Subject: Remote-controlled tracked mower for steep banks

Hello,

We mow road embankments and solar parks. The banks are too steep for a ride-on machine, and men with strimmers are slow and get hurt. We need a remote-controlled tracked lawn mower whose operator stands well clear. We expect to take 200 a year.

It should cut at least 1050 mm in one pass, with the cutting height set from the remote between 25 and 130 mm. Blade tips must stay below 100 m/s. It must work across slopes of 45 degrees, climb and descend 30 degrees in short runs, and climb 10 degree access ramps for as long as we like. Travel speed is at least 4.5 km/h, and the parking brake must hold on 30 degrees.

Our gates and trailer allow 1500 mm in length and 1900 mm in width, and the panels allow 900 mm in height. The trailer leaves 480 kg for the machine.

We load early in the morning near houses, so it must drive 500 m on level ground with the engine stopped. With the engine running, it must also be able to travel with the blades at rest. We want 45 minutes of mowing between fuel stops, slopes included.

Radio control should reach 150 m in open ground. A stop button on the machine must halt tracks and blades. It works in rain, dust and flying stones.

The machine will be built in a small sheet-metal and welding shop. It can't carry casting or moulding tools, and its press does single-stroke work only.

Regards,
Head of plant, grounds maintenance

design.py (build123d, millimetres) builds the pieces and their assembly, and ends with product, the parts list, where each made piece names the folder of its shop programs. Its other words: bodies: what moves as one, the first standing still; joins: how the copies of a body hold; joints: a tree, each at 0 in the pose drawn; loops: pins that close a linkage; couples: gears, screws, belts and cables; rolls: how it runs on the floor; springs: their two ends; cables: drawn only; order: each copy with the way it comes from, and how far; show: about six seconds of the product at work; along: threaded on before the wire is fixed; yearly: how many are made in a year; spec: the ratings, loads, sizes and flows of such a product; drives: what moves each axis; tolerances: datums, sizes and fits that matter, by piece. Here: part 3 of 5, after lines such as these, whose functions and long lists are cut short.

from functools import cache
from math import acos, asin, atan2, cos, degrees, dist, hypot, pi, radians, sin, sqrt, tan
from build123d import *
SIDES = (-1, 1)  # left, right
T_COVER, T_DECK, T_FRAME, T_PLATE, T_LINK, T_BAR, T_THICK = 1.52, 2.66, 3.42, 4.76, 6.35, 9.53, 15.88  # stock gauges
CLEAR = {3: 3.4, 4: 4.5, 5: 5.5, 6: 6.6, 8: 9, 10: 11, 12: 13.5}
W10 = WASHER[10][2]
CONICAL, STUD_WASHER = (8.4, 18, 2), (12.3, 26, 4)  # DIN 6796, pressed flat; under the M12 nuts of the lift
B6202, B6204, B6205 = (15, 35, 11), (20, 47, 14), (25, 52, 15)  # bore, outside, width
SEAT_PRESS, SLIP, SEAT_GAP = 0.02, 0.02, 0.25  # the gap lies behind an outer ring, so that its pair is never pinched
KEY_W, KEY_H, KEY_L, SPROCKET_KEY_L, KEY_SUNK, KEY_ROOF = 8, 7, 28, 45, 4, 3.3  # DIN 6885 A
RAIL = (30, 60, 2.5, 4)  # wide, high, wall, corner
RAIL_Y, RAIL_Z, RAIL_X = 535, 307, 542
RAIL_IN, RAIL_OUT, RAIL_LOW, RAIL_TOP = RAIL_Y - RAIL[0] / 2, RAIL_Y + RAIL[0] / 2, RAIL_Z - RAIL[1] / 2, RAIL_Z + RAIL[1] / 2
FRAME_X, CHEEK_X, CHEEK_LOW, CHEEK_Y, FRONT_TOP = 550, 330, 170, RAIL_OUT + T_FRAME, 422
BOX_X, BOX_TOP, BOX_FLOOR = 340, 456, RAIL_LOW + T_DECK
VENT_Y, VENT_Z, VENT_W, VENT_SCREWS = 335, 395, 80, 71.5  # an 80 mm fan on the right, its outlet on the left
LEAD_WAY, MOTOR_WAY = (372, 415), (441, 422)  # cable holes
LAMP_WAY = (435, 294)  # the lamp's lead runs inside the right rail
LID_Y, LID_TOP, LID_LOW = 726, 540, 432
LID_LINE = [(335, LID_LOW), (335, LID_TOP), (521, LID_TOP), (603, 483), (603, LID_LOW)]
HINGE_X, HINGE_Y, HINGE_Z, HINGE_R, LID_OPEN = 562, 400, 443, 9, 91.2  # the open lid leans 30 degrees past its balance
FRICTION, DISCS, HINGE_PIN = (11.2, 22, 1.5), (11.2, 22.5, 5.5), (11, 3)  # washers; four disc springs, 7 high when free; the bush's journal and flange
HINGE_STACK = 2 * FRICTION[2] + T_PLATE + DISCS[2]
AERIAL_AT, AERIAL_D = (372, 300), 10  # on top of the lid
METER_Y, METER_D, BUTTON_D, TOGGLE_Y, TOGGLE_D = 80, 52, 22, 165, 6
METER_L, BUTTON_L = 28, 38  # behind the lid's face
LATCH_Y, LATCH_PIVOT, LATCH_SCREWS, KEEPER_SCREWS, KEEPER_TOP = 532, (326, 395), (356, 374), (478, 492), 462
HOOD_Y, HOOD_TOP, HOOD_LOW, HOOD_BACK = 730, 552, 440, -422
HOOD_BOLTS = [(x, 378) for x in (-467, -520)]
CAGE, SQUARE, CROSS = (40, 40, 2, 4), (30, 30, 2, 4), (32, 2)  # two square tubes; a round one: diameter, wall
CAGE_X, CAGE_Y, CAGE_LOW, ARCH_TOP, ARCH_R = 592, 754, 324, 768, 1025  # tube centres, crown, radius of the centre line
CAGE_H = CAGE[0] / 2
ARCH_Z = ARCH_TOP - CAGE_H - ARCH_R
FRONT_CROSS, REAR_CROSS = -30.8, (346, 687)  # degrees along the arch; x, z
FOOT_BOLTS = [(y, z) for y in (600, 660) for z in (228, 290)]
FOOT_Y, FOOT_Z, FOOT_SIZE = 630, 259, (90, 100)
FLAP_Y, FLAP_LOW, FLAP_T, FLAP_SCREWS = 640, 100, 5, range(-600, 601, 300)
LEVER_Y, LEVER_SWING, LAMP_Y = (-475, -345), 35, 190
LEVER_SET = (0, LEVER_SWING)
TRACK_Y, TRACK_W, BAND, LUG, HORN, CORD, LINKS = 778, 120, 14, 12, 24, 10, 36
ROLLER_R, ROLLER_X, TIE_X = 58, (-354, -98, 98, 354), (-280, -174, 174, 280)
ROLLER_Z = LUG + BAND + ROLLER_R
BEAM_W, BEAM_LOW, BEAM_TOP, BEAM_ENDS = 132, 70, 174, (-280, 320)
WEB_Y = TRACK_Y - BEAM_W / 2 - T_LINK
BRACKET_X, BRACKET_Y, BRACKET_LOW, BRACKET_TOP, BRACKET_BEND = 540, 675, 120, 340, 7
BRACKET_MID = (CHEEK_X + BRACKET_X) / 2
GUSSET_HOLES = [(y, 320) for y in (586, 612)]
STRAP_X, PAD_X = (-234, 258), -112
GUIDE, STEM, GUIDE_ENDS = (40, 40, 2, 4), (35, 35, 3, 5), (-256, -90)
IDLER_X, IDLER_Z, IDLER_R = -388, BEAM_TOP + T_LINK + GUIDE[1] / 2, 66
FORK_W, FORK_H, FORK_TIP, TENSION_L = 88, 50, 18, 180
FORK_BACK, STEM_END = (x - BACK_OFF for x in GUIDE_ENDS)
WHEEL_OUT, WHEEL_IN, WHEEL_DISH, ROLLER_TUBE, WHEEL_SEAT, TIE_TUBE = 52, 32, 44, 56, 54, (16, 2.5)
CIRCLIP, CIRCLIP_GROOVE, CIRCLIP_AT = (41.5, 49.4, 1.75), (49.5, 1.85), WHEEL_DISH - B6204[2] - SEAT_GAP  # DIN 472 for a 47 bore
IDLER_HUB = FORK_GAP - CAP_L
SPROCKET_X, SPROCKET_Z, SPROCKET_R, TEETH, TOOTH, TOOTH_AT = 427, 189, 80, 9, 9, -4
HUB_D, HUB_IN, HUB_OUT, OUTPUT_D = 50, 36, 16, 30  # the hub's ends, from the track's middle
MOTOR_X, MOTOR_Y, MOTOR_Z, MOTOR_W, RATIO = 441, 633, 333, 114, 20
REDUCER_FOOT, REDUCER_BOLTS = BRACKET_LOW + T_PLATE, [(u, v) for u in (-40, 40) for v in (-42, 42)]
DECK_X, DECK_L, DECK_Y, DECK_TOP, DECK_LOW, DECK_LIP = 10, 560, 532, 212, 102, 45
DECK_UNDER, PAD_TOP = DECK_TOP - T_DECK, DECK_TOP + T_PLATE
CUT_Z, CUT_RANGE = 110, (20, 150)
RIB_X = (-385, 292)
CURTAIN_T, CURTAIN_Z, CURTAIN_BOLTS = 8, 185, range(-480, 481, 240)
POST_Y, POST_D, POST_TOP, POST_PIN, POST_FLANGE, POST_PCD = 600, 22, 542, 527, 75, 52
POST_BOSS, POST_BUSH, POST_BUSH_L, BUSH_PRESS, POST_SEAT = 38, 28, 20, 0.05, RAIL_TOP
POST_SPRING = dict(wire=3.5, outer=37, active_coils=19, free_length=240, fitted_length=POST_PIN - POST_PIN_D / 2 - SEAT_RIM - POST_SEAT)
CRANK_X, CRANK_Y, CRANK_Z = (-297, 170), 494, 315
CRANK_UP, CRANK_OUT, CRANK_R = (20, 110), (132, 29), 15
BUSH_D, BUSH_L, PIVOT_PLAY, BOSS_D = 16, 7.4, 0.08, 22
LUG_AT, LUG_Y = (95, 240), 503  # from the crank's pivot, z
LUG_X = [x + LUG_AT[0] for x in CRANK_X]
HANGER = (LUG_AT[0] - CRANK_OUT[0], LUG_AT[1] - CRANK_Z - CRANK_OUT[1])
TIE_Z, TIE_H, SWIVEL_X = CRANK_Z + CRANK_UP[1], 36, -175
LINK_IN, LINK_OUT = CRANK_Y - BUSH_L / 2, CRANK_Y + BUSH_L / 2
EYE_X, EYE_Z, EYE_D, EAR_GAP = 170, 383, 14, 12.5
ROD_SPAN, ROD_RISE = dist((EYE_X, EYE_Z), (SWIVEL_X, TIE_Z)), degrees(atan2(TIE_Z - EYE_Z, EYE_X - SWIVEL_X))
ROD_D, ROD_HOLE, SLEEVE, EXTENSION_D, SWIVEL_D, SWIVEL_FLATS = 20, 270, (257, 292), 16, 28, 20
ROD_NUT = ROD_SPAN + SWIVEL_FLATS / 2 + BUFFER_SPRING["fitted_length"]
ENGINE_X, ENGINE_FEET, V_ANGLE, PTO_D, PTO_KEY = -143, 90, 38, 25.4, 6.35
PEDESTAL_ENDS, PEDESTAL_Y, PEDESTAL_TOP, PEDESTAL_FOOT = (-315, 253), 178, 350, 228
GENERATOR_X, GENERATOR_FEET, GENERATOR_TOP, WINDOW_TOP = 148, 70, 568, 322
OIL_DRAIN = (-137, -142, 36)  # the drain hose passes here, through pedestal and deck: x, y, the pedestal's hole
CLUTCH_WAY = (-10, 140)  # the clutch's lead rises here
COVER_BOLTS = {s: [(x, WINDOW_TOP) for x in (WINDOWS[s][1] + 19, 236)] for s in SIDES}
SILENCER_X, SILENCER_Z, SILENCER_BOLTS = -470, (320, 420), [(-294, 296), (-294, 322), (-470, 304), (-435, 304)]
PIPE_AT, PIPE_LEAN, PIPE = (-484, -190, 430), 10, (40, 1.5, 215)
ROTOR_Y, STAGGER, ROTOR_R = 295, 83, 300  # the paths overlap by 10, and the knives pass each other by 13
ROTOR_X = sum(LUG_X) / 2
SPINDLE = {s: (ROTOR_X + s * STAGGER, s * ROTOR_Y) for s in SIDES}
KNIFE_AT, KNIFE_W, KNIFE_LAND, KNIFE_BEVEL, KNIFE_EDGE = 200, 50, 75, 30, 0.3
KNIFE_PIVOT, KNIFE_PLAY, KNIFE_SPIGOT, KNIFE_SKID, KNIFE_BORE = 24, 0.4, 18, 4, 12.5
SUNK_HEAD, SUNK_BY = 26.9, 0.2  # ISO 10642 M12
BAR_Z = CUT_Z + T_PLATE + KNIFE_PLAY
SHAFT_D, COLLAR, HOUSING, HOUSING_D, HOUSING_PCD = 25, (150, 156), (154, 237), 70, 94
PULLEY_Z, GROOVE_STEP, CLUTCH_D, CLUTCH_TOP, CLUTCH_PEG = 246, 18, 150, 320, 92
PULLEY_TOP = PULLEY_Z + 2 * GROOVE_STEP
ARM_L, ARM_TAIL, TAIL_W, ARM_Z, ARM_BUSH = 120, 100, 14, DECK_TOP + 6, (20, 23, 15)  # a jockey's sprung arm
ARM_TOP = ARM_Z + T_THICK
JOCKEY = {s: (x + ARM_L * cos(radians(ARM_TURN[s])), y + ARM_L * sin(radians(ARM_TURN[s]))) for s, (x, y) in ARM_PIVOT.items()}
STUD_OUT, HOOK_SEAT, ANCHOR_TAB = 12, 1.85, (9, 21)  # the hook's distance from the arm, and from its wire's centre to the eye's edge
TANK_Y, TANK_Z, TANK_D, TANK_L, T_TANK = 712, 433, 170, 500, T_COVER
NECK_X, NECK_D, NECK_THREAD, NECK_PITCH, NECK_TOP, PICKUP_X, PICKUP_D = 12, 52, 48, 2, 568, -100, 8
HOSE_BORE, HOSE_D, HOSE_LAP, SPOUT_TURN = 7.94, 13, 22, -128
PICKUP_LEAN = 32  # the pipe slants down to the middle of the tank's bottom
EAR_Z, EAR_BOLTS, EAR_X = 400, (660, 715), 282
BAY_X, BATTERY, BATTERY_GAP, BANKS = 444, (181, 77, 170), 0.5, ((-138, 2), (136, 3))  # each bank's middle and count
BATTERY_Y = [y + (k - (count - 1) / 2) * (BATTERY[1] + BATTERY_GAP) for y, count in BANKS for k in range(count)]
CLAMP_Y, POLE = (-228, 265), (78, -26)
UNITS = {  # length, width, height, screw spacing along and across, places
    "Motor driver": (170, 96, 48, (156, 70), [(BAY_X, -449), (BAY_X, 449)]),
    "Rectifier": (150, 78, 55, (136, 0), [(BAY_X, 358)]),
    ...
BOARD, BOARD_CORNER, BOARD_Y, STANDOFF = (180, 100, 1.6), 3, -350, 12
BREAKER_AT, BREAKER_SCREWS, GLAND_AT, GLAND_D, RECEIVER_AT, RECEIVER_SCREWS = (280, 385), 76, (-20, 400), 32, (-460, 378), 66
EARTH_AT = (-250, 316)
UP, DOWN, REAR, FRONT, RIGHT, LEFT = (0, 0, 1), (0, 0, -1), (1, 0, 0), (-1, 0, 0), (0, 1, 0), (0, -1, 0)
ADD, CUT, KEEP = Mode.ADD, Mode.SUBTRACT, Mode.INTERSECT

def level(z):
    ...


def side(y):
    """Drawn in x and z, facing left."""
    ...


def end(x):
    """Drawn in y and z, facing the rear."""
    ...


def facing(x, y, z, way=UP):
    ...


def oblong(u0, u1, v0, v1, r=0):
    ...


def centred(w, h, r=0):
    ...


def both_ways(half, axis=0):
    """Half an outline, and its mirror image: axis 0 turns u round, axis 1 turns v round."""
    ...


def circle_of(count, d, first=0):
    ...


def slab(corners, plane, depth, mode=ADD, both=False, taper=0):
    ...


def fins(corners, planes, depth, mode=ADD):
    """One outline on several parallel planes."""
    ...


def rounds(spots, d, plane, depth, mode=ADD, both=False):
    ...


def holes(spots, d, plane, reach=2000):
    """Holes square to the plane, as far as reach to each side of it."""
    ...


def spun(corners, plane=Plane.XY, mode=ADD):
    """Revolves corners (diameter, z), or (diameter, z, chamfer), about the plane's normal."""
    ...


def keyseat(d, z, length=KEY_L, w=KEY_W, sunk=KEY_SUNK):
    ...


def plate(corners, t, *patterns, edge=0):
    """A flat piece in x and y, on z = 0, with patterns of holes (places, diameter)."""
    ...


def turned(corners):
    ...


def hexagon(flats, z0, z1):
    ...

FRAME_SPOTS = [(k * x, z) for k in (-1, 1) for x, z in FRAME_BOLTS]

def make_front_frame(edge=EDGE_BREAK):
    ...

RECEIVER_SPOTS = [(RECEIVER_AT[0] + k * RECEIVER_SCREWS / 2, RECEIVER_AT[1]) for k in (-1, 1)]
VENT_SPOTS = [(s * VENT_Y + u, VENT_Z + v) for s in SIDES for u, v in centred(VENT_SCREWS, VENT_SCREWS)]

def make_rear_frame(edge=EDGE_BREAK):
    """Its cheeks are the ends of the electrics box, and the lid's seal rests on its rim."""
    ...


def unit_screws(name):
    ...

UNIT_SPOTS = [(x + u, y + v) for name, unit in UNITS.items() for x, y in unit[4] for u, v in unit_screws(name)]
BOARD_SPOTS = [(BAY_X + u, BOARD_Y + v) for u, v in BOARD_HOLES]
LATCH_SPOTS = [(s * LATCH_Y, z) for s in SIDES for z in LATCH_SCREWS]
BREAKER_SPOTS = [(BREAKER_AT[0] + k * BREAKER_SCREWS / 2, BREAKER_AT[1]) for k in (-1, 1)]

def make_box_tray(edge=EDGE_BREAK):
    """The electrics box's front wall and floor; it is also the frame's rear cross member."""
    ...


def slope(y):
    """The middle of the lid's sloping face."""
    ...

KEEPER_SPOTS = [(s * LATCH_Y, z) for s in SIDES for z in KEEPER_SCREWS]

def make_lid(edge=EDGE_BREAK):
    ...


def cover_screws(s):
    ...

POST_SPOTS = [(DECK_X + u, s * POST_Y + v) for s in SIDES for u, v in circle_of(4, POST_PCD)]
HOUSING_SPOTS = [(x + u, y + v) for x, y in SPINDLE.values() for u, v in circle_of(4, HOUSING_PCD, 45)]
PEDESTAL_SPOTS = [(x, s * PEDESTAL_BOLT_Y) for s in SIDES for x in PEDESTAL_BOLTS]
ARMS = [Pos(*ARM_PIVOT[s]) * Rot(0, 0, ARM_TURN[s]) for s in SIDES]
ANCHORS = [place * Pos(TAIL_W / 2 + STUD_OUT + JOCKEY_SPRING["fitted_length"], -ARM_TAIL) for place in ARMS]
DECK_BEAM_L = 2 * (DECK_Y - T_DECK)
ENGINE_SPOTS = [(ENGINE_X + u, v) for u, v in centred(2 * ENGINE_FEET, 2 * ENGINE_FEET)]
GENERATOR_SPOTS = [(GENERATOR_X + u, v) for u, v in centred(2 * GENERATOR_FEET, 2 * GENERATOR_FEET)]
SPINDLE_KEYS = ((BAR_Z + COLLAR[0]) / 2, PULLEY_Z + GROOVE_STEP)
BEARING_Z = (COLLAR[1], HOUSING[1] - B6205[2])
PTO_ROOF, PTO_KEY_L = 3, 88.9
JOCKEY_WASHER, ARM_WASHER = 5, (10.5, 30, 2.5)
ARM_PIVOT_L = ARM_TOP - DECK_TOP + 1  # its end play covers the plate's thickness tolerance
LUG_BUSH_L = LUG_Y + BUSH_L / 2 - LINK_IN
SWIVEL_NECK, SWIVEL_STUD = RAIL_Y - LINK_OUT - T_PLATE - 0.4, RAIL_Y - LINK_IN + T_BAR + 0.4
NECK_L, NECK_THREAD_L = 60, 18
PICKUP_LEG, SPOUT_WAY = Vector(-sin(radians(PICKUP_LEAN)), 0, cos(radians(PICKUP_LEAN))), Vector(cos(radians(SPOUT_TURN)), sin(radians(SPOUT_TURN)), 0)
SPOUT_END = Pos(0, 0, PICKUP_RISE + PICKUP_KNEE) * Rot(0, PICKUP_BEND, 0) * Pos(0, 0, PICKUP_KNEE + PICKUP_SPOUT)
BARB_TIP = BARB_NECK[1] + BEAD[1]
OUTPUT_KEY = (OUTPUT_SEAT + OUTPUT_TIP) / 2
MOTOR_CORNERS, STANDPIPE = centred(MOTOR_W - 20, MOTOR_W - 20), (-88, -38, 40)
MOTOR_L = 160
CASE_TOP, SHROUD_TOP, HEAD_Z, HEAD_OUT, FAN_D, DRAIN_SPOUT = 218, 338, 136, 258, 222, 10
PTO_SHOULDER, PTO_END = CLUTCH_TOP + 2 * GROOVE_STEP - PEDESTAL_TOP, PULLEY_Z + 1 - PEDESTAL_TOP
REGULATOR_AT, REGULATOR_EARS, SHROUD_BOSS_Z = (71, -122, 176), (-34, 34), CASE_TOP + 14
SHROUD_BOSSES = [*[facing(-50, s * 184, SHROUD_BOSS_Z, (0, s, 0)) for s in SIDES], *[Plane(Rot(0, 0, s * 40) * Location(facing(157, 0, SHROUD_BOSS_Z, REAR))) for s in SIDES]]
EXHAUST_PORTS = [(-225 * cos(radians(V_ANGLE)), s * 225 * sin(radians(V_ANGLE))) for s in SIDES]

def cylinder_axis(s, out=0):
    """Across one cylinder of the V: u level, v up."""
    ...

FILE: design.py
def make_silencer():
    """A ribbed heat shield covers it; two headers rise to the cylinder heads."""
    (z0, z1), top = SILENCER_Z, PEDESTAL_TOP + HEAD_Z - 64
    with BuildPart() as piece:
        slab(oblong(SILENCER_X - 55, SILENCER_X + 55, z0, z1, 24), Plane.XZ, 228, both=True)
        for s, (x, y) in zip(SIDES, EXHAUST_PORTS):
            with BuildLine(side(y)) as header:
                FilletPolyline((SILENCER_X, top - 44), (ENGINE_X + x, top - 44), (ENGINE_X + x, top - 5), radius=30)
            with BuildSketch(end(SILENCER_X)) as bore:
                with Locations((y, top - 44)):
                    Circle(14)
            sweep(bore.sketch, header.line)
            rounds([(ENGINE_X + x, y)], 44, level(top - 6), 6)
            slab(oblong(-484, -421, z0 - 28, z0 + 12, 4), side(s * (PEDESTAL_Y - 5)), 5, both=True)
        holes(SILENCER_BOLTS[2:], 8, Plane.XZ)
        outlet = Plane(Pos(*PIPE_AT) * Rot(0, PIPE_LEAN, 0))
        spun([(0, -30), (PIPE[0] + 6, -30), (PIPE[0] + 6, 0), (PIPE[0] - 2 * PIPE[1] - 0.3, 0), (PIPE[0] - 2 * PIPE[1] - 0.3, 25), (0, 25)], outlet)
        rounds([(0, 0)], 33, outlet.offset(-40), 70, CUT)
        fins(oblong(SILENCER_X - 58, SILENCER_X + 58, z0 + 30, z1 + 4, 26), [side(y) for y in range(-150, 211, 20)], 10)
    return piece.part


GENERATOR_SHOULDER, GENERATOR_FLANGE, TERMINAL_BOX = CLUTCH_TOP + GROOVE_STEP - PEDESTAL_TOP, 18, 96


def make_generator_case():
    with BuildPart() as piece:
        slab(centred(170, 170, 15), Plane.XY, GENERATOR_FLANGE)
        spun([(0, GENERATOR_FLANGE), (148, GENERATOR_FLANGE), (148, 180, 10), (0, 180)])
        with BuildSketch(level(24)):
            with PolarLocations(76, 24):
                Rectangle(12, 4)
        extrude(amount=136)
        slab(oblong(-30, 30, 60, TERMINAL_BOX, 4), level(50), 50)
        spun([(0, 0), (32.2, 0), (32.2, 30), (97, 30), (97, 150), (32.2, 150), (32.2, 172), (0, 172)], mode=CUT)
        holes(centred(2 * GENERATOR_FEET, 2 * GENERATOR_FEET), CLEAR[10], Plane.XY)
    return piece.part


def make_generator_rotor():
    low, d = GENERATOR_SHOULDER - 2 * GROOVE_STEP + 1, SHAFT_D - SLIP
    with BuildPart() as piece:
        spun([(0, low), (d, low, 0.8), (d, GENERATOR_SHOULDER), (32, GENERATOR_SHOULDER), (32, 31), (96, 31), (96, 149), (32, 149), (32, 171), (0, 171)])
        rounds([(0, 0)], 10, level(low), 26, CUT)
        keyseat(SHAFT_D, GENERATOR_SHOULDER - GROOVE_STEP)
    return piece.part


# ---------------------------------------------------------------- bought: fittings and electrics

def make_fuel_cap():
    with BuildPart() as piece:
        spun([(NECK_THREAD, -NECK_THREAD_L + 2), (68, -NECK_THREAD_L + 2), (68, 9, 3), (0, 9), (0, 0), (NECK_THREAD, 0)])
        rounds(circle_of(8, 74), 14, level(-NECK_THREAD_L), 30, CUT)
    return piece.part


PIN_RING = (23, 10)  # along the pin, radius


def make_post_pin():
    with BuildPart() as piece:
        spun([(0, -23), (10, -23), (10, -20), (6, -20), (6, 28, 0.8), (0, 28)])
        holes([(0, PIN_RING[0])], 3, Plane.YZ)
    return piece.part


def make_pin_ring():
    with BuildPart() as piece:
        Torus(PIN_RING[1], 0.75)
    return piece.part


LEVER_AT, LEVER_X = -4, -24  # the lever's pivot, from the front of the tube


def make_lever_housing():
    lean = radians(LEVER_SWING)
    reach = (5 * cos(lean) + 60 * sin(lean), LEVER_AT + 60 * cos(lean) - 5 * sin(lean))
    with BuildPart() as piece:
        slab([(-34, -12, 12), (-14, -36, 8), (14, -36, 8), (34, -12, 12), (30, 38, 22), (-30, 38, 22)], end(-38), 38)
        fillet(piece.edges().group_by(Axis.X)[0], 3)
        for s in SIDES:
            slab(oblong(-11, 0, s * 18, s * 40), level(-10), 22, CUT)
        slab(both_ways([(5 * cos(lean), LEVER_AT - 5 * sin(lean)), reach]), end(LEVER_X), 1.7, CUT, both=True)
        rounds([(0, LEVER_AT)], 20.2, end(LEVER_X), 1.7, CUT, both=True)
        slab(centred(36, 24), end(0), 5)
        holes([(CROSS[0] / 2, 0)], CROSS[0], Plane.XZ)
        rounds([(0, 0)], 6, end(-16), 24, CUT)
    return piece.part


def make_hand_lever():
    """Its origin is its pivot."""
    with BuildPart() as piece:
        rounds([(0, 0)], 20, Plane.YZ, 1.5, both=True)
        slab(oblong(-5, 5, 0, 56), Plane.YZ, 1.5, both=True)
        slab(centred(15, 12, 3), level(54), 28)
        spun([(0, -22), (13, -22, 2), (16, 0), (13, 26, 2), (0, 26)], facing(0, 0, 84, REAR))
    return piece.part


def make_lamp():
    """Its origin is the middle of its foot, which leans with the cage tube; it shines to -x."""
    foot = Plane(Rot(0, FRONT_CROSS, 0))
    with BuildPart() as piece:
        slab(centred(22, 30, 4), foot.offset(-5), 21)
        holes([(0, -CROSS[0] / 2)], CROSS[0], Plane(foot.origin, foot.x_dir, LEFT))
        slab(oblong(-24, 10, -24, 24, 5), level(12), 46)
        spun([(0, 0), (46, 0), (46, 20, 2), (38, 20), (38, 18), (0, 18)], facing(-20, 0, 32, FRONT))
        rounds([(0, 0)], 6, foot, 15, CUT, both=True)
    return piece.part


def make_meter():
    return turned([(0, -METER_L), (METER_D, -METER_L), (METER_D, 0), (64, 0), (62, 8, 1.5), (50, 8), (48, 5), (0, 5)])


def make_button_body():
    return turned([(0, -BUTTON_L), (BUTTON_D - 2, -BUTTON_L), (BUTTON_D - 2, -14), (BUTTON_D, -14), (BUTTON_D, 0), (29, 0), (29, 15, 1), (0, 15)])


def make_button_head():
    return turned([(0, 15), (18, 15), (18, 23), (40, 24), (40, 29), (26, 33), (0, 34)])


def make_toggle_switch():
    with BuildPart() as piece:
        slab(centred(13, 8), level(-T_COVER - 12), 12)
        spun([(0, -T_COVER), (TOGGLE_D, -T_COVER), (TOGGLE_D, 5), (2.7, 5), (3.3, 14), (0, 15)])
    return piece.part


def make_latch_base():
    """In the box wall's x and z."""
    x, z = LATCH_PIVOT
    with BuildPart() as piece:
        slab(oblong(-11, 11, LATCH_SCREWS[0] - 9, z + 10, 3), end(BOX_X - 2), 2)
        for s in SIDES:
            slab([(BOX_X - 2, z - 14), (BOX_X - 2, z + 10), (x - 7, z + 7, 5), (x - 7, z - 7, 5)], side(s * 10), 1, both=True)
        rounds([LATCH_PIVOT], 5, Plane.XZ, 11, both=True)
        holes([(0, v) for v in LATCH_SCREWS], CLEAR[4], end(BOX_X), 3)
    return piece.part


def make_latch_hook():
    x, z = LATCH_PIVOT
    with BuildPart() as piece:
        slab([(x - 6, z - 14, 4), (x + 6, z - 14), (x + 6, z + 22), (x - 2, z + 34), (x - 8, z + 34)], Plane.XZ, 8.8, both=True)
        holes([LATCH_PIVOT], 5.1, Plane.XZ)
        rounds([(x - 5, 0)], 6, level(z + 34), 18)
        slab(oblong(x - 8, x - 4, -10, 10), level(z + 50), KEEPER_TOP + 4 - z - 50)
        slab([(x - 8, KEEPER_TOP), (x + 1.5, KEEPER_TOP), (x + 6.5, KEEPER_TOP + 3.5), (x + 6.5, KEEPER_TOP + 5), (x - 8, KEEPER_TOP + 5)], Plane.XZ, 10, both=True)  # its ramp draws the lid onto the seal
    return piece.part


def make_latch_keeper():
    wall = LID_LINE[0][0]
    with BuildPart() as piece:
        slab(oblong(-9, 9, KEEPER_TOP - 5, KEEPER_SCREWS[1] + 7, 3), end(wall - 2), 2)
        slab(oblong(wall - 10, wall - 2, -7, 7), level(KEEPER_TOP - 4), 4)
        holes([(0, v) for v in KEEPER_SCREWS], CLEAR[4], end(wall), 3)
    return piece.part


def make_battery():
    length, w, h = BATTERY
    with BuildPart() as piece:
        slab(centred(length, w, 4), Plane.XY, h)
        for k in (-1, 1):
            slab(oblong(k * 66, k * 92, -40, -14), level(h - 14), 14, CUT)
            rounds([(k * POLE[0], POLE[1])], 12, level(h - 14), 12)
    return piece.part


STUDS, STUD_H = {"Motor driver": 5, "Rectifier": 5, "Converter": 3, "Contactor": 2, "Fuse holder": 2, "Converter fuse": 2, "Starter fuse": 2, "Control fuse": 2, "Battery shunt": 2}, 8


def stud_of(name, k):
    return 28 - UNITS[name][0] / 2, (k - (STUDS[name] - 1) / 2) * 16


def electrical_unit(name, finned=False):
    """A case on a flanged base."""
    length, w, h = UNITS[name][:3]
    with BuildPart() as piece:
        slab(centred(length, w, 4), Plane.XY, 3)
        slab(centred(length - 28, w, 3), level(3), h - 3)
        if finned:
            fins(oblong(-length / 2 + 44, length / 2, h - 10, h), [side(v) for v in range(-w // 2 + 13, w // 2 - 1, 9)], 5, CUT)
        rounds([stud_of(name, k) for k in range(STUDS[name])], 8, level(h), STUD_H)
        holes(unit_screws(name), CLEAR[5], Plane.XY, 4)
    return piece.part


def make_breaker():
    """In a box with two ears; z points away from the wall."""
    with BuildPart() as piece:
        slab(centred(BREAKER_SCREWS + 14, 30, 4), Plane.XY, 2)
        slab(centred(56, 80, 2), level(2), 26)
        slab(centred(56, 45, 2), level(28), 12)
        holes([(k * BREAKER_SCREWS / 2, 0) for k in (-1, 1)], CLEAR[4], Plane.XY, 3)
    return piece.part


def make_breaker_toggle():
    return plate(oblong(-26, 26, 2, 12, 2), 12)


def make_gland():
    with BuildPart() as piece:
        hexagon(41, 0, 6)
        spun([(0, -12), (GLAND_D, -12), (GLAND_D, 9), (40, 9), (40, 28, 4), (0, 28)])
        holes([(0, 0)], 21, Plane.XY)
    return piece.part


def make_receiver():
    with BuildPart() as piece:
        slab(centred(RECEIVER_SCREWS + 12, 30, 4), Plane.XY, 2)
        slab(centred(50, 30, 3), level(2), 14)
        holes([(k * RECEIVER_SCREWS / 2, 0) for k in (-1, 1)], CLEAR[4], Plane.XY, 3)
    return piece.part


def make_aerial():
    return turned([(0, -12), (AERIAL_D, -12), (AERIAL_D, 0), (16, 0), (16, 5), (10, 10), (8, 48, 2), (0, 48)])


FAN_DEPTH, FILTER_DEPTH, VENT_THREAD = 30, 12, 8

def vent_unit(depth):
    """A frame with a hub on four arms."""
    with BuildPart() as piece:
        slab(centred(VENT_W + 2, VENT_W + 2, 5), Plane.XY, depth)
        rounds([(0, 0)], VENT_W - 6, Plane.XY, depth, CUT)
        rounds([(0, 0)], 28, level(3), depth - 3)
        with BuildSketch(level(depth - 3)):
            with PolarLocations(0, 4):
                Rectangle(VENT_W - 4, 4)
        extrude(amount=3)
        rounds(centred(VENT_SCREWS, VENT_SCREWS), 4, Plane.XY, VENT_THREAD + 2, CUT)
    return piece.part


# ---------------------------------------------------------------- where each copy stands

def at(x, y, z, way=UP):
    return Location(facing(x, y, z, way))


def upright(x, y, z, t, turn=0):
    """A flat piece stands along the machine, with the middle of its thickness at y."""
    return Location(side(y + t / 2)) * Pos(x, z) * Rot(0, 0, turn)


def across(x, y, z, t):
    return at(x - t / 2, y, z, REAR)


def out(s):
    return (0, s, 0)


def swung(back):
    return Rot(0, 0, 180 * back)


def rod_frame(s):
    rise = radians(ROD_RISE)
    return Location(Plane((EYE_X, s * RAIL_Y, EYE_Z), (sin(rise), 0, cos(rise)), (-cos(rise), 0, sin(rise))))


def swivel_frame(s):
    return Location(Plane((SWIVEL_X, s * RAIL_Y, TIE_Z), Plane(rod_frame(s)).z_dir, out(-s)))


def along(places, z):
    return [place * Pos(0, 0, z) for place in places]


def behind(places, grip):
    """The places of the nuts for these bolts."""
    return [place * Pos(0, 0, -grip) * Rot(180, 0, 0) for place in places]


HERE = [Location()]
ENDS = [(k, s) for s in SIDES for k in (-1, 1)]
ROLLERS = [(x, s * TRACK_Y) for s in SIDES for x in ROLLER_X]
ROLLER_ENDS = [at(x, y, ROLLER_Z, out(k)) for x, y in ROLLERS for k in SIDES]
IDLER_ENDS = [at(IDLER_X, s * TRACK_Y, IDLER_Z, out(k)) for s in SIDES for k in SIDES]
TIES = [at(x, s * (TRACK_Y - BEAM_W / 2), ROLLER_Z, out(-s)) for s in SIDES for x in TIE_X]
HUBS = [at(SPROCKET_X, s * TRACK_Y, SPROCKET_Z, out(s)) for s in SIDES]
OUTPUTS = [at(SPROCKET_X, s * MOTOR_Y, SPROCKET_Z, out(s)) for s in SIDES]
MOTORS = [Pos(MOTOR_X, s * MOTOR_Y, MOTOR_Z) for s in SIDES]
BRACKET_FACE = CHEEK_Y + T_PLATE + W10
RAIL_BOLTS = [at(x, s * BRACKET_FACE, z, out(s)) for s in SIDES for x, z in FRAME_SPOTS if z > RAIL_LOW]
CHEEK_BOLTS = [at(x, s * BRACKET_FACE, z, out(s)) for s in SIDES for x, z in FRAME_SPOTS if z < RAIL_LOW]
CAGE_BOLTS = [at(k * (BRACKET_X + T_LINK), s * y, z, (k, 0, 0)) for k, s in ENDS for y, z in FOOT_BOLTS]
HOOD_FIXINGS = [at(x, s * (CHEEK_Y + T_FRAME + W10), z, out(s)) for s in SIDES for x, z in HOOD_BOLTS]
HINGES = [at(HINGE_X, s * (HINGE_Y + T_PLATE / 2), HINGE_Z, out(s)) for s in SIDES]
HINGE_BOLTS = along(HINGES, HINGE_STACK + HINGE_PIN[1])
LATCH_FIXINGS = [at(BOX_X, y, z, FRONT) for y, z in LATCH_SPOTS]
KEEPER_FIXINGS = [at(LID_LINE[0][0], y, z, FRONT) for y, z in KEEPER_SPOTS]
BREAKER_FIXINGS = [at(BOX_X, y, z, FRONT) for y, z in BREAKER_SPOTS]
RECEIVER_FIXINGS = [at(FRAME_X - T_FRAME, y, z, FRONT) for y, z in RECEIVER_SPOTS]
CURTAIN_FIXINGS = [at(DECK_X - DECK_L - CURTAIN_T - T_DECK, y, CURTAIN_Z, FRONT) for y in CURTAIN_BOLTS]
AERIAL = [Pos(*AERIAL_AT, LID_TOP)]
UNIT_FIXINGS = [Pos(x, y, BOX_FLOOR) for x, y in UNIT_SPOTS]
CLAMP_FIXINGS = [Pos(BAY_X, y, BOX_FLOOR) for y in CLAMP_Y]
FLAP_FIXINGS = [at(k * (CAGE_X + CAGE_H), y, CAGE_LOW, (k, 0, 0)) for k in (-1, 1) for y in FLAP_SCREWS]
BELT_COVER_FIXINGS = [at(x, y, DECK_TOP) for s in SIDES for x, y in cover_screws(s)]
COVER_FIXINGS = [at(x, s * PEDESTAL_Y, z, out(s)) for s in SIDES for x, z in COVER_BOLTS[s]]
SILENCER_FIXINGS = [at(x, s * PEDESTAL_Y, z, out(s)) for x, z in SILENCER_BOLTS for s in SIDES]
PICKUP_TOP = Vector(PICKUP_X, TANK_Y, TANK_Z + TANK_D / 2 - T_TANK / 2)
PICKUP = Location(Plane(PICKUP_TOP + PICKUP_LEG * PICKUP_X / sin(radians(PICKUP_LEAN)), SPOUT_WAY - PICKUP_LEG * PICKUP_LEG.dot(SPOUT_WAY), PICKUP_LEG))
SPOUT = [PICKUP * SPOUT_END * Pos(0, 0, BARB_TIP - HOSE_LAP)]
FRONT_TUBE = Pos(0, 0, ARCH_Z) * Rot(0, FRONT_CROSS, 0) * Pos(0, 0, ARCH_R)
LEVERS = [Pos(REAR_CROSS[0] - CROSS[0] / 2, y, REAR_CROSS[1]) for y in LEVER_Y]
POSTS = [Pos(DECK_X, s * POST_Y, 0) for s in SIDES]
POST_BOLTS = [at(x, y, DECK_UNDER, DOWN) for x, y in POST_SPOTS]
SPINDLES = [Pos(*SPINDLE[s]) for s in SIDES]
KNIVES = [place * Rot(0, 0, a) * Pos(KNIFE_AT, 0, CUT_Z) for place in SPINDLES for a in (90, 270)]
KNIFE_BOLTS = behind(KNIVES, KNIFE_SKID - SUNK_BY)
JOCKEY_SPRINGS = [place * at(TAIL_W / 2 + STUD_OUT, -ARM_TAIL, ARM_Z + T_THICK / 2, REAR) for place in ARMS]
JOCKEYS = [Pos(*JOCKEY[s]) for s in SIDES]
JOCKEY_ENDS = [at(*JOCKEY[s], PULLEY_Z + GROOVE_STEP, way) for s in SIDES for way in (DOWN, UP)]
SPINDLE_BEARINGS = [place * Pos(0, 0, z) for place in SPINDLES for z in BEARING_Z]
ENGINE, GENERATOR = Pos(ENGINE_X, 0, PEDESTAL_TOP), Pos(GENERATOR_X, 0, PEDESTAL_TOP)
REGULATOR, FUEL_PUMP = ENGINE * at(*REGULATOR_AT, LEFT), [ENGINE * Location(Plane((-220.6, 123.8, 316), (21, 47, 0), (-47, 21, 0)))]
EARTH_BOLT = [at(BOX_X, *EARTH_AT, FRONT)]
PEDESTAL_FIXINGS = [at(x, y, PAD_TOP + W10) for x, y in PEDESTAL_SPOTS]
GENERATOR_BOLTS = [at(x, y, PEDESTAL_TOP - T_PLATE, DOWN) for x, y in GENERATOR_SPOTS]
GENERATOR_HUB = CLUTCH_TOP - GROOVE_STEP
CRANKS = [(x, s) for s in SIDES for x in CRANK_X]
PIVOT_BOLTS = [at(x, s * (LINK_IN - W10), CRANK_Z, out(-s)) for x, s in CRANKS]
TIE_BOLTS = [at(x + CRANK_UP[0], s * (LINK_OUT + T_PLATE + W10), TIE_Z, out(s)) for x, s in CRANKS]
HANGER_BOLTS = [at(x + CRANK_OUT[0], s * (LINK_OUT + W10), CRANK_Z + CRANK_OUT[1], out(s)) for x, s in CRANKS]
LUG_BOLTS = [at(x + LUG_AT[0], s * (LINK_IN + LUG_BUSH_L + W10), LUG_AT[1], out(s)) for x, s in CRANKS]
RODS, SWIVELS = [rod_frame(s) for s in SIDES], [swivel_frame(s) for s in SIDES]
EYE_SCREWS = [at(EYE_X, s * (RAIL_Y + EAR_GAP / 2 + T_PLATE), EYE_Z, out(s)) for s in SIDES]
SLEEVE_SCREWS = [place * at(14, 0, ROD_HOLE, REAR) for place in RODS]
TANK_BOLTS = [at(k * EAR_X, y, EAR_Z + T_PLATE) for k in (-1, 1) for y in EAR_BOLTS]
GUSSET_BOLTS = [at(k * (CHEEK_X - T_PLATE), y, z, (-k, 0, 0)) for k in (-1, 1) for y, z in GUSSET_HOLES]
BATTERIES = [Pos(BAY_X, y, BOX_FLOOR) * swung(k % 2) for k, y in enumerate(BATTERY_Y)]
METERS, BUTTON, TOGGLE = [Location(slope(s * METER_Y)) for s in SIDES], [Location(slope(0))], [Location(slope(TOGGLE_Y))]
LATCHES = [Pos(0, s * LATCH_Y, 0) for s in SIDES]
GLAND, BREAKER = [at(BOX_X, *GLAND_AT, FRONT)], [at(BOX_X, *BREAKER_AT, FRONT)]
KEY_AT = SHAFT_D / 2 - KEY_SUNK

PLACES = {
    "Front frame": HERE, "Rear frame": HERE, "Box tray": HERE, "Lid": HERE, "Hood": HERE, "Deck top": HERE, "Pedestal": HERE, "Generator cover": HERE,
    "Left belt cover": HERE, "Right belt cover": HERE, "Silencer": HERE, "Front tank bracket": HERE, "Rear tank bracket": HERE,
    "Side rail": [Pos(0, s * RAIL_Y, RAIL_Z) for s in SIDES],
    "Rail sleeve": behind(RAIL_BOLTS, BRACKET_FACE - RAIL_OUT),
    "Pivot boss": [at(x, s * RAIL_OUT, CRANK_Z, out(-s)) for x, s in CRANKS],
    "Actuator ear": [upright(EYE_X, s * RAIL_Y + k * (EAR_GAP + T_PLATE) / 2, EYE_Z, T_PLATE) for k, s in ENDS],
    "Post bracket": [Pos(DECK_X, s * POST_Y, POST_SEAT) * swung(s > 0) for s in SIDES],
    "Post boss": along(POSTS, POST_SEAT - T_PLATE - POST_BUSH_L),
    "Post bush": along(POSTS, POST_SEAT - T_PLATE - POST_BUSH_L),
    "Box lug": [upright(HINGE_X, s * HINGE_Y, HINGE_Z, T_PLATE, 180) for s in SIDES],
    "Lid lug": [upright(HINGE_X, s * (HINGE_Y + T_PLATE + FRICTION[2]), HINGE_Z, T_PLATE) for s in SIDES],
    "Hinge bolt": HINGE_BOLTS, "Hinge bush": behind(HINGE_BOLTS, 0), "Hinge washer": HINGES + along(HINGES, FRICTION[2] + T_PLATE),
    "Hinge spring washer": along(HINGES, HINGE_STACK - DISCS[2]), "Hinge nut": behind(HINGES, T_PLATE),
    "Lid sill": HERE, "Lid seal": HERE, "Aerial": AERIAL, "Aerial nut": behind(AERIAL, T_COVER),
    "Lid end": [upright(0, s * (LID_Y - T_COVER / 2), 0, T_COVER) for s in SIDES],
    "Hood end": [upright(0, s * (HOOD_Y - T_COVER / 2), 0, T_COVER) for s in SIDES],
    "Hood bracket": [upright(0, s * (CHEEK_Y + T_FRAME / 2), 0, T_FRAME) for s in SIDES],
    "Hood bolt": HOOD_FIXINGS, "Hood washer": along(HOOD_FIXINGS, -W10), "Hood nut": behind(HOOD_FIXINGS, W10 + 2 * T_FRAME),
    "Latch base": LATCHES, "Latch hook": LATCHES, "Latch keeper": LATCHES,
    "Latch screw, thread lock": along(LATCH_FIXINGS, 2), "Keeper screw, thread lock": along(KEEPER_FIXINGS, 2),
    "Wall rivet nut": LATCH_FIXINGS + BREAKER_FIXINGS, "Lid rivet nut": KEEPER_FIXINGS, "Receiver rivet nut": RECEIVER_FIXINGS, "Floor rivet nut": UNIT_FIXINGS, "Flap rivet nut": FLAP_FIXINGS,

    "Arch": [Pos(0, s * CAGE_Y, ARCH_Z) for s in SIDES],
    "Cage leg A": [Pos(s * CAGE_X, s * CAGE_Y) * swung(s > 0) for s in SIDES],
    "Cage leg B": [Pos(-s * CAGE_X, s * CAGE_Y) * swung(s > 0) for s in SIDES],
    "Bumper tube": [Pos(k * CAGE_X, 0, CAGE_LOW) * swung(k < 0) for k in (-1, 1)],
    "Front cross tube": [FRONT_TUBE], "Rear cross tube": [Pos(REAR_CROSS[0], 0, REAR_CROSS[1])],
    "Cage stub": [at(k * (BRACKET_X + T_LINK), s * FOOT_Y, CAGE_LOW - CAGE_H - SQUARE[1] / 2, (k, 0, 0)) for k, s in ENDS],
    "Cage foot": [across(k * (BRACKET_X + T_LINK / 2), s * FOOT_Y, FOOT_Z, T_LINK) for k, s in ENDS],
    "Cage bolt": CAGE_BOLTS, "Cage nut": behind(CAGE_BOLTS, T_LINK + T_PLATE),
    "Flap": [across(k * (CAGE_X + CAGE_H + FLAP_T / 2), 0, CAGE_LOW, FLAP_T) for k in (-1, 1)],
    "Flap strip": [across(k * (CAGE_X + CAGE_H + FLAP_T + T_DECK / 2), 0, CAGE_LOW, T_DECK) for k in (-1, 1)],
    "Flap screw, thread lock": along(FLAP_FIXINGS, FLAP_T + T_DECK),
    "Lever housing": LEVERS, "Hand lever": [place * Pos(LEVER_X, 0, LEVER_AT) * Rot(turn, 0, 0) for place, turn in zip(LEVERS, LEVER_SET)],
    "Lever bolt, thread lock": [place * at(CROSS[0], 0, 0, REAR) for place in LEVERS],
    "Lamp": [Pos((FRONT_TUBE * Pos(0, LAMP_Y, CROSS[0] / 2)).position)],
    "Lamp bolt, thread lock": [FRONT_TUBE * at(0, LAMP_Y, -CROSS[0] / 2, DOWN)],

    "Track": [Pos(0, s * TRACK_Y) for s in SIDES],
    "Track beam": [Pos(0, s * TRACK_Y) for s in SIDES],
    "Beam web": [upright(0, s * (WEB_Y + T_LINK / 2), 0, T_LINK) for s in SIDES],
    "Beam strap": [Pos(x, s * TRACK_Y, BEAM_TOP) for s in SIDES for x in STRAP_X],
    "Guide pad": [Pos(PAD_X, s * TRACK_Y, BEAM_TOP) for s in SIDES],
    "Track bracket A": [swung(s > 0) for s in SIDES], "Track bracket B": [swung(s > 0) for s in SIDES],
    "Bracket floor": [Pos(k * BRACKET_MID, s * MOTOR_Y, BRACKET_LOW) * swung(s > 0) for k, s in ENDS],
    "Rail bolt": RAIL_BOLTS, "Rail washer": along(RAIL_BOLTS, -W10), "Rail nut": behind(RAIL_BOLTS, BRACKET_FACE - RAIL_IN),
    "Cheek bolt, thread lock": CHEEK_BOLTS, "Cheek washer": along(CHEEK_BOLTS, -W10), "Cheek weld nut": behind(CHEEK_BOLTS, BRACKET_FACE - RAIL_OUT),
    "Idler guide": [at(GUIDE_ENDS[0], s * TRACK_Y, IDLER_Z, REAR) for s in SIDES],
    "Guide end": [at(GUIDE_ENDS[1], s * TRACK_Y, IDLER_Z, REAR) for s in SIDES],
    "Idler fork": [Pos(IDLER_X, s * TRACK_Y, IDLER_Z) for s in SIDES],
    "Fork stem": [at(FORK_BACK, s * TRACK_Y, IDLER_Z, REAR) for s in SIDES],
    "Stem cap": [at(STEM_END - T_LINK, s * TRACK_Y, IDLER_Z, REAR) for s in SIDES],
    "Tension screw": [at(STEM_END + TENSION_L, s * TRACK_Y, IDLER_Z, REAR) for s in SIDES],
    "Tension nut": [at(GUIDE_ENDS[1] + T_THICK, s * TRACK_Y, IDLER_Z, REAR) for s in SIDES],
    "Roller wheel": ROLLER_ENDS, "Roller tube": ROLLER_ENDS[::2], "Roller circlip": along(ROLLER_ENDS, CIRCLIP_AT - CIRCLIP[2]), "Roller axle": ROLLER_ENDS[::2],
    "Idler": IDLER_ENDS[::2], "Idler axle": IDLER_ENDS[::2],
    "Wheel bearing 2RS inner": along(ROLLER_ENDS, WHEEL_DISH - B6204[2]) + along(IDLER_ENDS, IDLER_HUB - B6204[2]),
    "Wheel bearing 2RS outer": along(ROLLER_ENDS, WHEEL_DISH - B6204[2]) + along(IDLER_ENDS, IDLER_HUB - B6204[2]),
    "Dust cap": along(ROLLER_ENDS, WHEEL_DISH) + along(IDLER_ENDS, IDLER_HUB),
    "Axle washer": along(ROLLER_ENDS, BEAM_W / 2) + along(IDLER_ENDS, FORK_W / 2),
    "Axle bolt, thread lock": along(ROLLER_ENDS, BEAM_W / 2 + W10) + along(IDLER_ENDS, FORK_W / 2 + W10),
    "Skirt tie": behind(TIES, T_PLATE), "Skirt bolt": TIES, "Skirt nut": behind(TIES, BEAM_W),
    "Sprocket": [at(SPROCKET_X, s * TRACK_Y, SPROCKET_Z, LEFT) for s in SIDES], "Sprocket hub": HUBS,
    "Left reducer case": MOTORS[:1], "Right reducer case": MOTORS[1:], "Reducer output": OUTPUTS,
    "Filler cap": [Pos(MOTOR_X + STANDPIPE[0], s * (MOTOR_Y - STANDPIPE[1]), MOTOR_Z + STANDPIPE[2]) for s in SIDES],
    "Motor case": MOTORS, "Motor rotor": MOTORS, "Motor brake": along(MOTORS, MOTOR_L),
    "Reducer bolt, thread lock": [at(BRACKET_MID + u, s * MOTOR_Y + v, BRACKET_LOW, DOWN) for s in SIDES for u, v in REDUCER_BOLTS],
    "Sprocket key": [place * Pos(OUTPUT_D / 2 - KEY_SUNK, 0, OUTPUT_KEY) for place in OUTPUTS],
    "Sprocket bolt, thread lock": along(HUBS, HUB_OUT + T_PLATE),

    "Deck skirt": [Pos(DECK_X, 0, (DECK_UNDER + DECK_LOW) / 2) * swung(s < 0) for s in SIDES],
    "Deck beam": [at(x, -DECK_BEAM_L / 2, DECK_UNDER - SQUARE[1] / 2, RIGHT) for x in LUG_X],
    "Spindle channel": [Pos(ROTOR_X, s * ROTOR_Y, DECK_UNDER) * swung(s < 0) for s in SIDES],
    "Deck curtain": [across(DECK_X - DECK_L - CURTAIN_T / 2, 0, CURTAIN_Z, CURTAIN_T)], "Curtain strip": [across(DECK_X - DECK_L - CURTAIN_T - T_DECK / 2, 0, CURTAIN_Z, T_DECK)],
    "Curtain bolt": CURTAIN_FIXINGS, "Curtain nut": behind(CURTAIN_FIXINGS, CURTAIN_T + 2 * T_DECK),
    "Drain grommet": [Pos(*OIL_DRAIN[:2], DECK_UNDER)], "Clutch grommet": [Pos(*CLUTCH_WAY, PEDESTAL_TOP - T_PLATE)],
    "Deck rib": [across(x, 0, DECK_TOP, T_PLATE) for x in RIB_X],
    "Deck pad": [Pos(DECK_X, s * POST_Y, DECK_TOP) * swung(s > 0) for s in SIDES],
    "Deck lug": [upright(x + LUG_AT[0], s * LUG_Y, LUG_AT[1], T_LINK) for x, s in CRANKS],
    "Post": along(POSTS, PAD_TOP + 1), "Post flange": along(POSTS, PAD_TOP), "Post spring": along(POSTS, POST_SEAT),
    "Spring seat": along(POSTS, POST_SEAT + POST_SPRING["fitted_length"]),
    "Post pin": [place * at(0, 0, POST_PIN, REAR) for place in POSTS],
    "Pin ring": [place * at(PIN_RING[0], 0, POST_PIN - PIN_RING[1] + 0.2, REAR) for place in POSTS],
    "Post bolt": POST_BOLTS, "Post nut": behind(POST_BOLTS, T_DECK + T_PLATE + T_LINK),
    "Pedestal bolt": PEDESTAL_FIXINGS, "Pedestal washer": along(PEDESTAL_FIXINGS, -W10), "Pedestal nut": behind(PEDESTAL_FIXINGS, W10 + T_PLATE + T_DECK),
    "Belt cover screw, thread lock": along(BELT_COVER_FIXINGS, T_COVER), "Deck weld nut": behind(BELT_COVER_FIXINGS, T_DECK),
    "Cover bolt, thread lock": along(COVER_FIXINGS, T_COVER), "Pedestal weld nut": behind(COVER_FIXINGS + SILENCER_FIXINGS[:4], T_PLATE),
    "Belt guard": [across(x - k * (T_PLATE + T_DECK / 2), 0, 0, T_DECK) for k, x in zip((-1, 1), PEDESTAL_ENDS)],
    "Silencer bracket": [upright(0, s * (PEDESTAL_Y + T_PLATE / 2), 0, T_PLATE) for s in SIDES],
    "Silencer spring washer": along(SILENCER_FIXINGS, T_PLATE), "Silencer bolt": along(SILENCER_FIXINGS, T_PLATE + CONICAL[2]),
    "Tailpipe": [Pos(*PIPE_AT) * Rot(0, PIPE_LEAN, 0)],

    "Spindle": SPINDLES, "Spindle housing": SPINDLES, "Rotor hub": SPINDLES,
    "Spindle bearing 2RS inner": SPINDLE_BEARINGS, "Spindle bearing 2RS outer": SPINDLE_BEARINGS,
    "Bearing spacer": along(SPINDLES, BEARING_Z[0] + B6205[2]), "Pulley spacer": along(SPINDLES, HOUSING[1]),
    "Housing bolt, thread lock": [at(x, y, DECK_UNDER - T_FRAME, DOWN) for x, y in HOUSING_SPOTS],
    "Knife bar": [place * Pos(0, 0, BAR_Z) * Rot(0, 0, 90) for place in SPINDLES], "Knife": KNIVES,
    "Knife bush": KNIVES, "Knife bolt": KNIFE_BOLTS, "Knife nut": along(KNIVES, BAR_Z + T_BAR - CUT_Z),
    "Spindle pulley": [at(*SPINDLE[-1], PULLEY_Z), at(*SPINDLE[1], PULLEY_TOP, DOWN)],
    "Rotor key": [place * Pos(KEY_AT, 0, SPINDLE_KEYS[0]) for place in SPINDLES],
    "Pulley key": [place * Pos(KEY_AT, 0, SPINDLE_KEYS[1]) for place in SPINDLES] + [GENERATOR * Pos(KEY_AT, 0, GENERATOR_SHOULDER - GROOVE_STEP)],
    "Rotor bolt, thread lock": [place * at(0, 0, BAR_Z - T_PLATE, DOWN) for place in SPINDLES],
    "Pulley bolt, thread lock": along(SPINDLES, PULLEY_TOP + T_PLATE) + [at(GENERATOR_X, 0, GENERATOR_HUB - T_PLATE, DOWN)],
    "End washer": along(HUBS, HUB_OUT) + [place * at(0, 0, BAR_Z, DOWN) for place in SPINDLES] + along(SPINDLES, PULLEY_TOP) + [at(GENERATOR_X, 0, GENERATOR_HUB, DOWN), at(ENGINE_X, 0, PULLEY_Z, DOWN)],
    "Jockey post": along(JOCKEYS, ARM_TOP), "Jockey pulley": JOCKEY_ENDS[1:3], "Jockey spacer": along(JOCKEYS, PULLEY_Z + B6202[2]),
    "Jockey bearing 2RS inner": along(JOCKEY_ENDS, GROOVE_STEP - B6202[2]), "Jockey bearing 2RS outer": along(JOCKEY_ENDS, GROOVE_STEP - B6202[2]),
    "Jockey washer": along(JOCKEYS, PULLEY_TOP), "Jockey bolt, thread lock": along(JOCKEYS, PULLEY_TOP + JOCKEY_WASHER),
    "Arm pivot": along(ARMS, DECK_TOP), "Jockey arm": along(ARMS, ARM_Z), "Arm bush": along(ARMS, ARM_Z + (T_THICK - ARM_BUSH[2]) / 2),
    "Arm washer": along(ARMS, DECK_TOP + ARM_PIVOT_L), "Arm bolt, thread lock": along(ARMS, DECK_TOP + ARM_PIVOT_L + ARM_WASHER[2]),
    "Jockey spring": JOCKEY_SPRINGS,
    "Spring stud, thread lock": JOCKEY_SPRINGS, "Spring anchor": [place * upright(0, 0, ARM_Z + T_THICK / 2, T_PLATE) for place in ANCHORS],
    "Clutch rotor": [Pos(ENGINE_X, 0)], "Clutch field": [Pos(ENGINE_X, 0)], "Clutch peg": [upright(ENGINE_X - CLUTCH_PEG, 0, 0, T_LINK)],
    "Left cutter belt": [Pos(0, 0, PULLEY_Z + 0.5 * GROOVE_STEP)], "Right cutter belt": [Pos(0, 0, PULLEY_Z + 1.5 * GROOVE_STEP)],
    "Generator belt": [Pos(0, 0, CLUTCH_TOP + GROOVE_STEP / 2)],
    "Engine pulley": [Pos(ENGINE_X, 0, CLUTCH_TOP)], "Generator pulley": [at(GENERATOR_X, 0, CLUTCH_TOP + GROOVE_STEP, DOWN)],
    "Engine key": [ENGINE * Pos(PTO_D / 2 - PTO_KEY + PTO_ROOF - 0.2, 0, (PTO_END + PTO_SHOULDER) / 2)],
    "Crankshaft bolt, thread lock": [at(ENGINE_X, 0, PULLEY_Z - T_PLATE, DOWN)],
    "Engine bolt, thread lock": [at(x, y, PEDESTAL_TOP - T_PLATE, DOWN) for x, y in ENGINE_SPOTS],
    "Generator case": [GENERATOR], "Generator rotor": [GENERATOR], "Generator bolt": GENERATOR_BOLTS,
    "Generator washer": behind(GENERATOR_BOLTS, T_PLATE + GENERATOR_FLANGE), "Generator nut": behind(GENERATOR_BOLTS, T_PLATE + GENERATOR_FLANGE + W10),
    **dict.fromkeys(["Engine block", "Crankshaft", "Engine shroud", "Air cleaner cover", "Fan ring", "Fan grille", "Left baffle", "Right baffle"], [ENGINE]),
    "Valve cover": [ENGINE * Location(cylinder_axis(s, HEAD_OUT)) for s in SIDES],
    "Lifting eye": [ENGINE * Location(cylinder_axis(-1, HEAD_OUT))],
    "Plug cap": [ENGINE * Location(cylinder_axis(s, HEAD_OUT - 12)) * at(-s * 58, 6, 0, (-s, 0, 0)) for s in SIDES],
    "Oil filter": [ENGINE * at(13, -126, 147, LEFT)], "Engine regulator": [REGULATOR],
    "Engine screw": [ENGINE * at(58, -124, 104, LEFT), *[REGULATOR * Pos(0, v, 4) for v in REGULATOR_EARS], *[ENGINE * Location(boss) for boss in SHROUD_BOSSES]],
    "Dipstick tube": [ENGINE * Pos(99, -150, 114)], "Dipstick cap": [ENGINE * Pos(99, -150, 270)],
    "Starter motor": [ENGINE * at(60, 160, CASE_TOP - 20, DOWN)],
    "Fuel pump": FUEL_PUMP, "Pump bracket": FUEL_PUMP,

    "Lift crank": [upright(x, s * CRANK_Y, CRANK_Z, T_LINK) for x, s in CRANKS],
    "Tie bar": [upright(CRANK_X[0] + CRANK_UP[0], s * (LINK_OUT + T_PLATE / 2), TIE_Z, T_PLATE) for s in SIDES],
    "Inner tie bar": [upright(CRANK_X[0] + CRANK_UP[0], s * (LINK_IN - T_BAR / 2), TIE_Z, T_BAR) for s in SIDES],
    "Hanger": [upright(x + CRANK_OUT[0], s * (LINK_IN - T_LINK / 2), CRANK_Z + CRANK_OUT[1], T_LINK, degrees(atan2(HANGER[1], HANGER[0]))) for x, s in CRANKS],
    "Pivot bolt": PIVOT_BOLTS, "Pivot washer": along(PIVOT_BOLTS, -W10), "Pivot nut": behind(PIVOT_BOLTS, RAIL_OUT - LINK_IN + W10),
    "Tie bolt": TIE_BOLTS, "Tie washer": along(TIE_BOLTS, -W10), "Tie nut": behind(TIE_BOLTS, W10 + T_PLATE + BUSH_L + T_BAR),
    "Hanger bolt": HANGER_BOLTS, "Hanger washer": along(HANGER_BOLTS, -W10), "Hanger nut": behind(HANGER_BOLTS, W10 + BUSH_L + T_LINK),
    "Lug bolt": LUG_BOLTS, "Lug washer": along(LUG_BOLTS, -W10), "Lug nut": behind(LUG_BOLTS, W10 + LUG_BUSH_L + T_LINK),
    "Link bush": along(TIE_BOLTS, -W10 - T_PLATE - BUSH_L) + along(HANGER_BOLTS, -W10 - BUSH_L), "Lug bush": along(LUG_BOLTS, -W10 - LUG_BUSH_L),
    "Actuator case": RODS, "Actuator rod": RODS, "Rod extension": RODS,
    "Eye bush": behind(EYE_SCREWS, T_PLATE), "Eye screw": EYE_SCREWS, "Eye nut": behind(EYE_SCREWS, EAR_GAP + 2 * T_PLATE),
    "Sleeve screw": SLEEVE_SCREWS, "Sleeve nut": behind(SLEEVE_SCREWS, 28),
    "Lift spring": along(RODS, SLEEVE[1]), "Buffer spring": along(RODS, ROD_SPAN + SWIVEL_FLATS / 2),
    "Swivel": SWIVELS, "Stud washer": along(RODS, ROD_NUT) + along(SWIVELS, SWIVEL_STUD),
    "Rod nut": along(RODS, ROD_NUT + STUD_WASHER[2]), "Swivel nut": along(SWIVELS, SWIVEL_STUD + STUD_WASHER[2]),

    "Tank shell": [Pos(0, TANK_Y, TANK_Z)], "Tank end": [at(k * TANK_L / 2, TANK_Y, TANK_Z, (k, 0, 0)) for k in (-1, 1)],
    "Tank neck": [Pos(NECK_X, TANK_Y, NECK_TOP)], "Fuel cap": [Pos(NECK_X, TANK_Y, NECK_TOP)],
    "Pickup pipe": [PICKUP], "Hose barb": [PICKUP * SPOUT_END], "Hose end": SPOUT, "Hose clip": along(SPOUT, 5),

    "Tank ear": [Pos(k * EAR_X, sum(EAR_BOLTS) / 2, EAR_Z) * swung(k < 0) for k in (-1, 1)],
    "Tank bolt": TANK_BOLTS + GUSSET_BOLTS, "Tank nut": behind(TANK_BOLTS + GUSSET_BOLTS, 2 * T_PLATE),

    "Starter battery": BATTERIES[:1], "Traction battery": BATTERIES[1:],
    "Battery frame": [Pos(BAY_X, 0, BOX_FLOOR)], "Battery clamp": [Pos(BAY_X, 0, BOX_FLOOR + BATTERY[2])],
    "Clamp weld nut": along(CLAMP_FIXINGS, T_PLATE), "Clamp spring washer": along(CLAMP_FIXINGS, BATTERY[2] + T_DECK), "Clamp bolt": along(CLAMP_FIXINGS, BATTERY[2] + T_DECK + CONICAL[2]),
    **{name: [Pos(x, y, BOX_FLOOR) for x, y in unit[4]] for name, unit in UNITS.items()},
    "Unit screw, thread lock": along(UNIT_FIXINGS, 3),
    "Standoff": [Pos(x, y, RAIL_LOW) for x, y in BOARD_SPOTS], "Controller board": [Pos(BAY_X, BOARD_Y, RAIL_LOW + STANDOFF)],
    "Board screw, thread lock": [Pos(x, y, RAIL_LOW + STANDOFF + BOARD[2]) for x, y in BOARD_SPOTS],
    "Breaker": BREAKER, "Breaker toggle": along(BREAKER, 40), "Breaker screw, thread lock": along(BREAKER_FIXINGS, 2),
    "Receiver": [at(FRAME_X - T_FRAME, *RECEIVER_AT, FRONT)], "Receiver screw, nylon patch": along(RECEIVER_FIXINGS, 2),
    "Gland": GLAND, "Gland nut": behind(GLAND, T_DECK), "Earth bolt": EARTH_BOLT, "Earth nut": behind(EARTH_BOLT, T_DECK),
    "Rail grommet": [at(k * LAMP_WAY[0], RAIL_IN + RAIL[2], LAMP_WAY[1], LEFT) for k in (-1, 1)],
    **{f"{kind} grommet": [at(x, s * RAIL_OUT, z, out(s)) for s in SIDES] for kind, (x, z) in (("Lead", LEAD_WAY), ("Motor", MOTOR_WAY))},
    "Box fan": [at(FRAME_X - T_FRAME, VENT_Y, VENT_Z, FRONT)], "Outlet filter": [at(FRAME_X - T_FRAME, -VENT_Y, VENT_Z, FRONT)],
    "Vent screw, nylon patch": [at(FRAME_X, y, z, REAR) for y, z in VENT_SPOTS],
    "Meter": METERS, "Meter nut": behind(METERS, T_COVER),
    "Stop button": BUTTON, "Stop button head": BUTTON, "Button nut": behind(BUTTON, T_COVER),
    "Lamp switch": TOGGLE, "Switch nut": TOGGLE,
}


def copies_of(name, piece):
    return [place * piece for place in PLACES[name]]


if __name__ == "__main__":
    assembly = Compound(children=[
        *copies_of("Front frame", make_front_frame()),  # Front frame
        *copies_of("Rear frame", make_rear_frame()),  # Rear frame
        *copies_of("Box tray", make_box_tray()),  # Box tray
        *copies_of("Lid", make_lid()),  # Lid
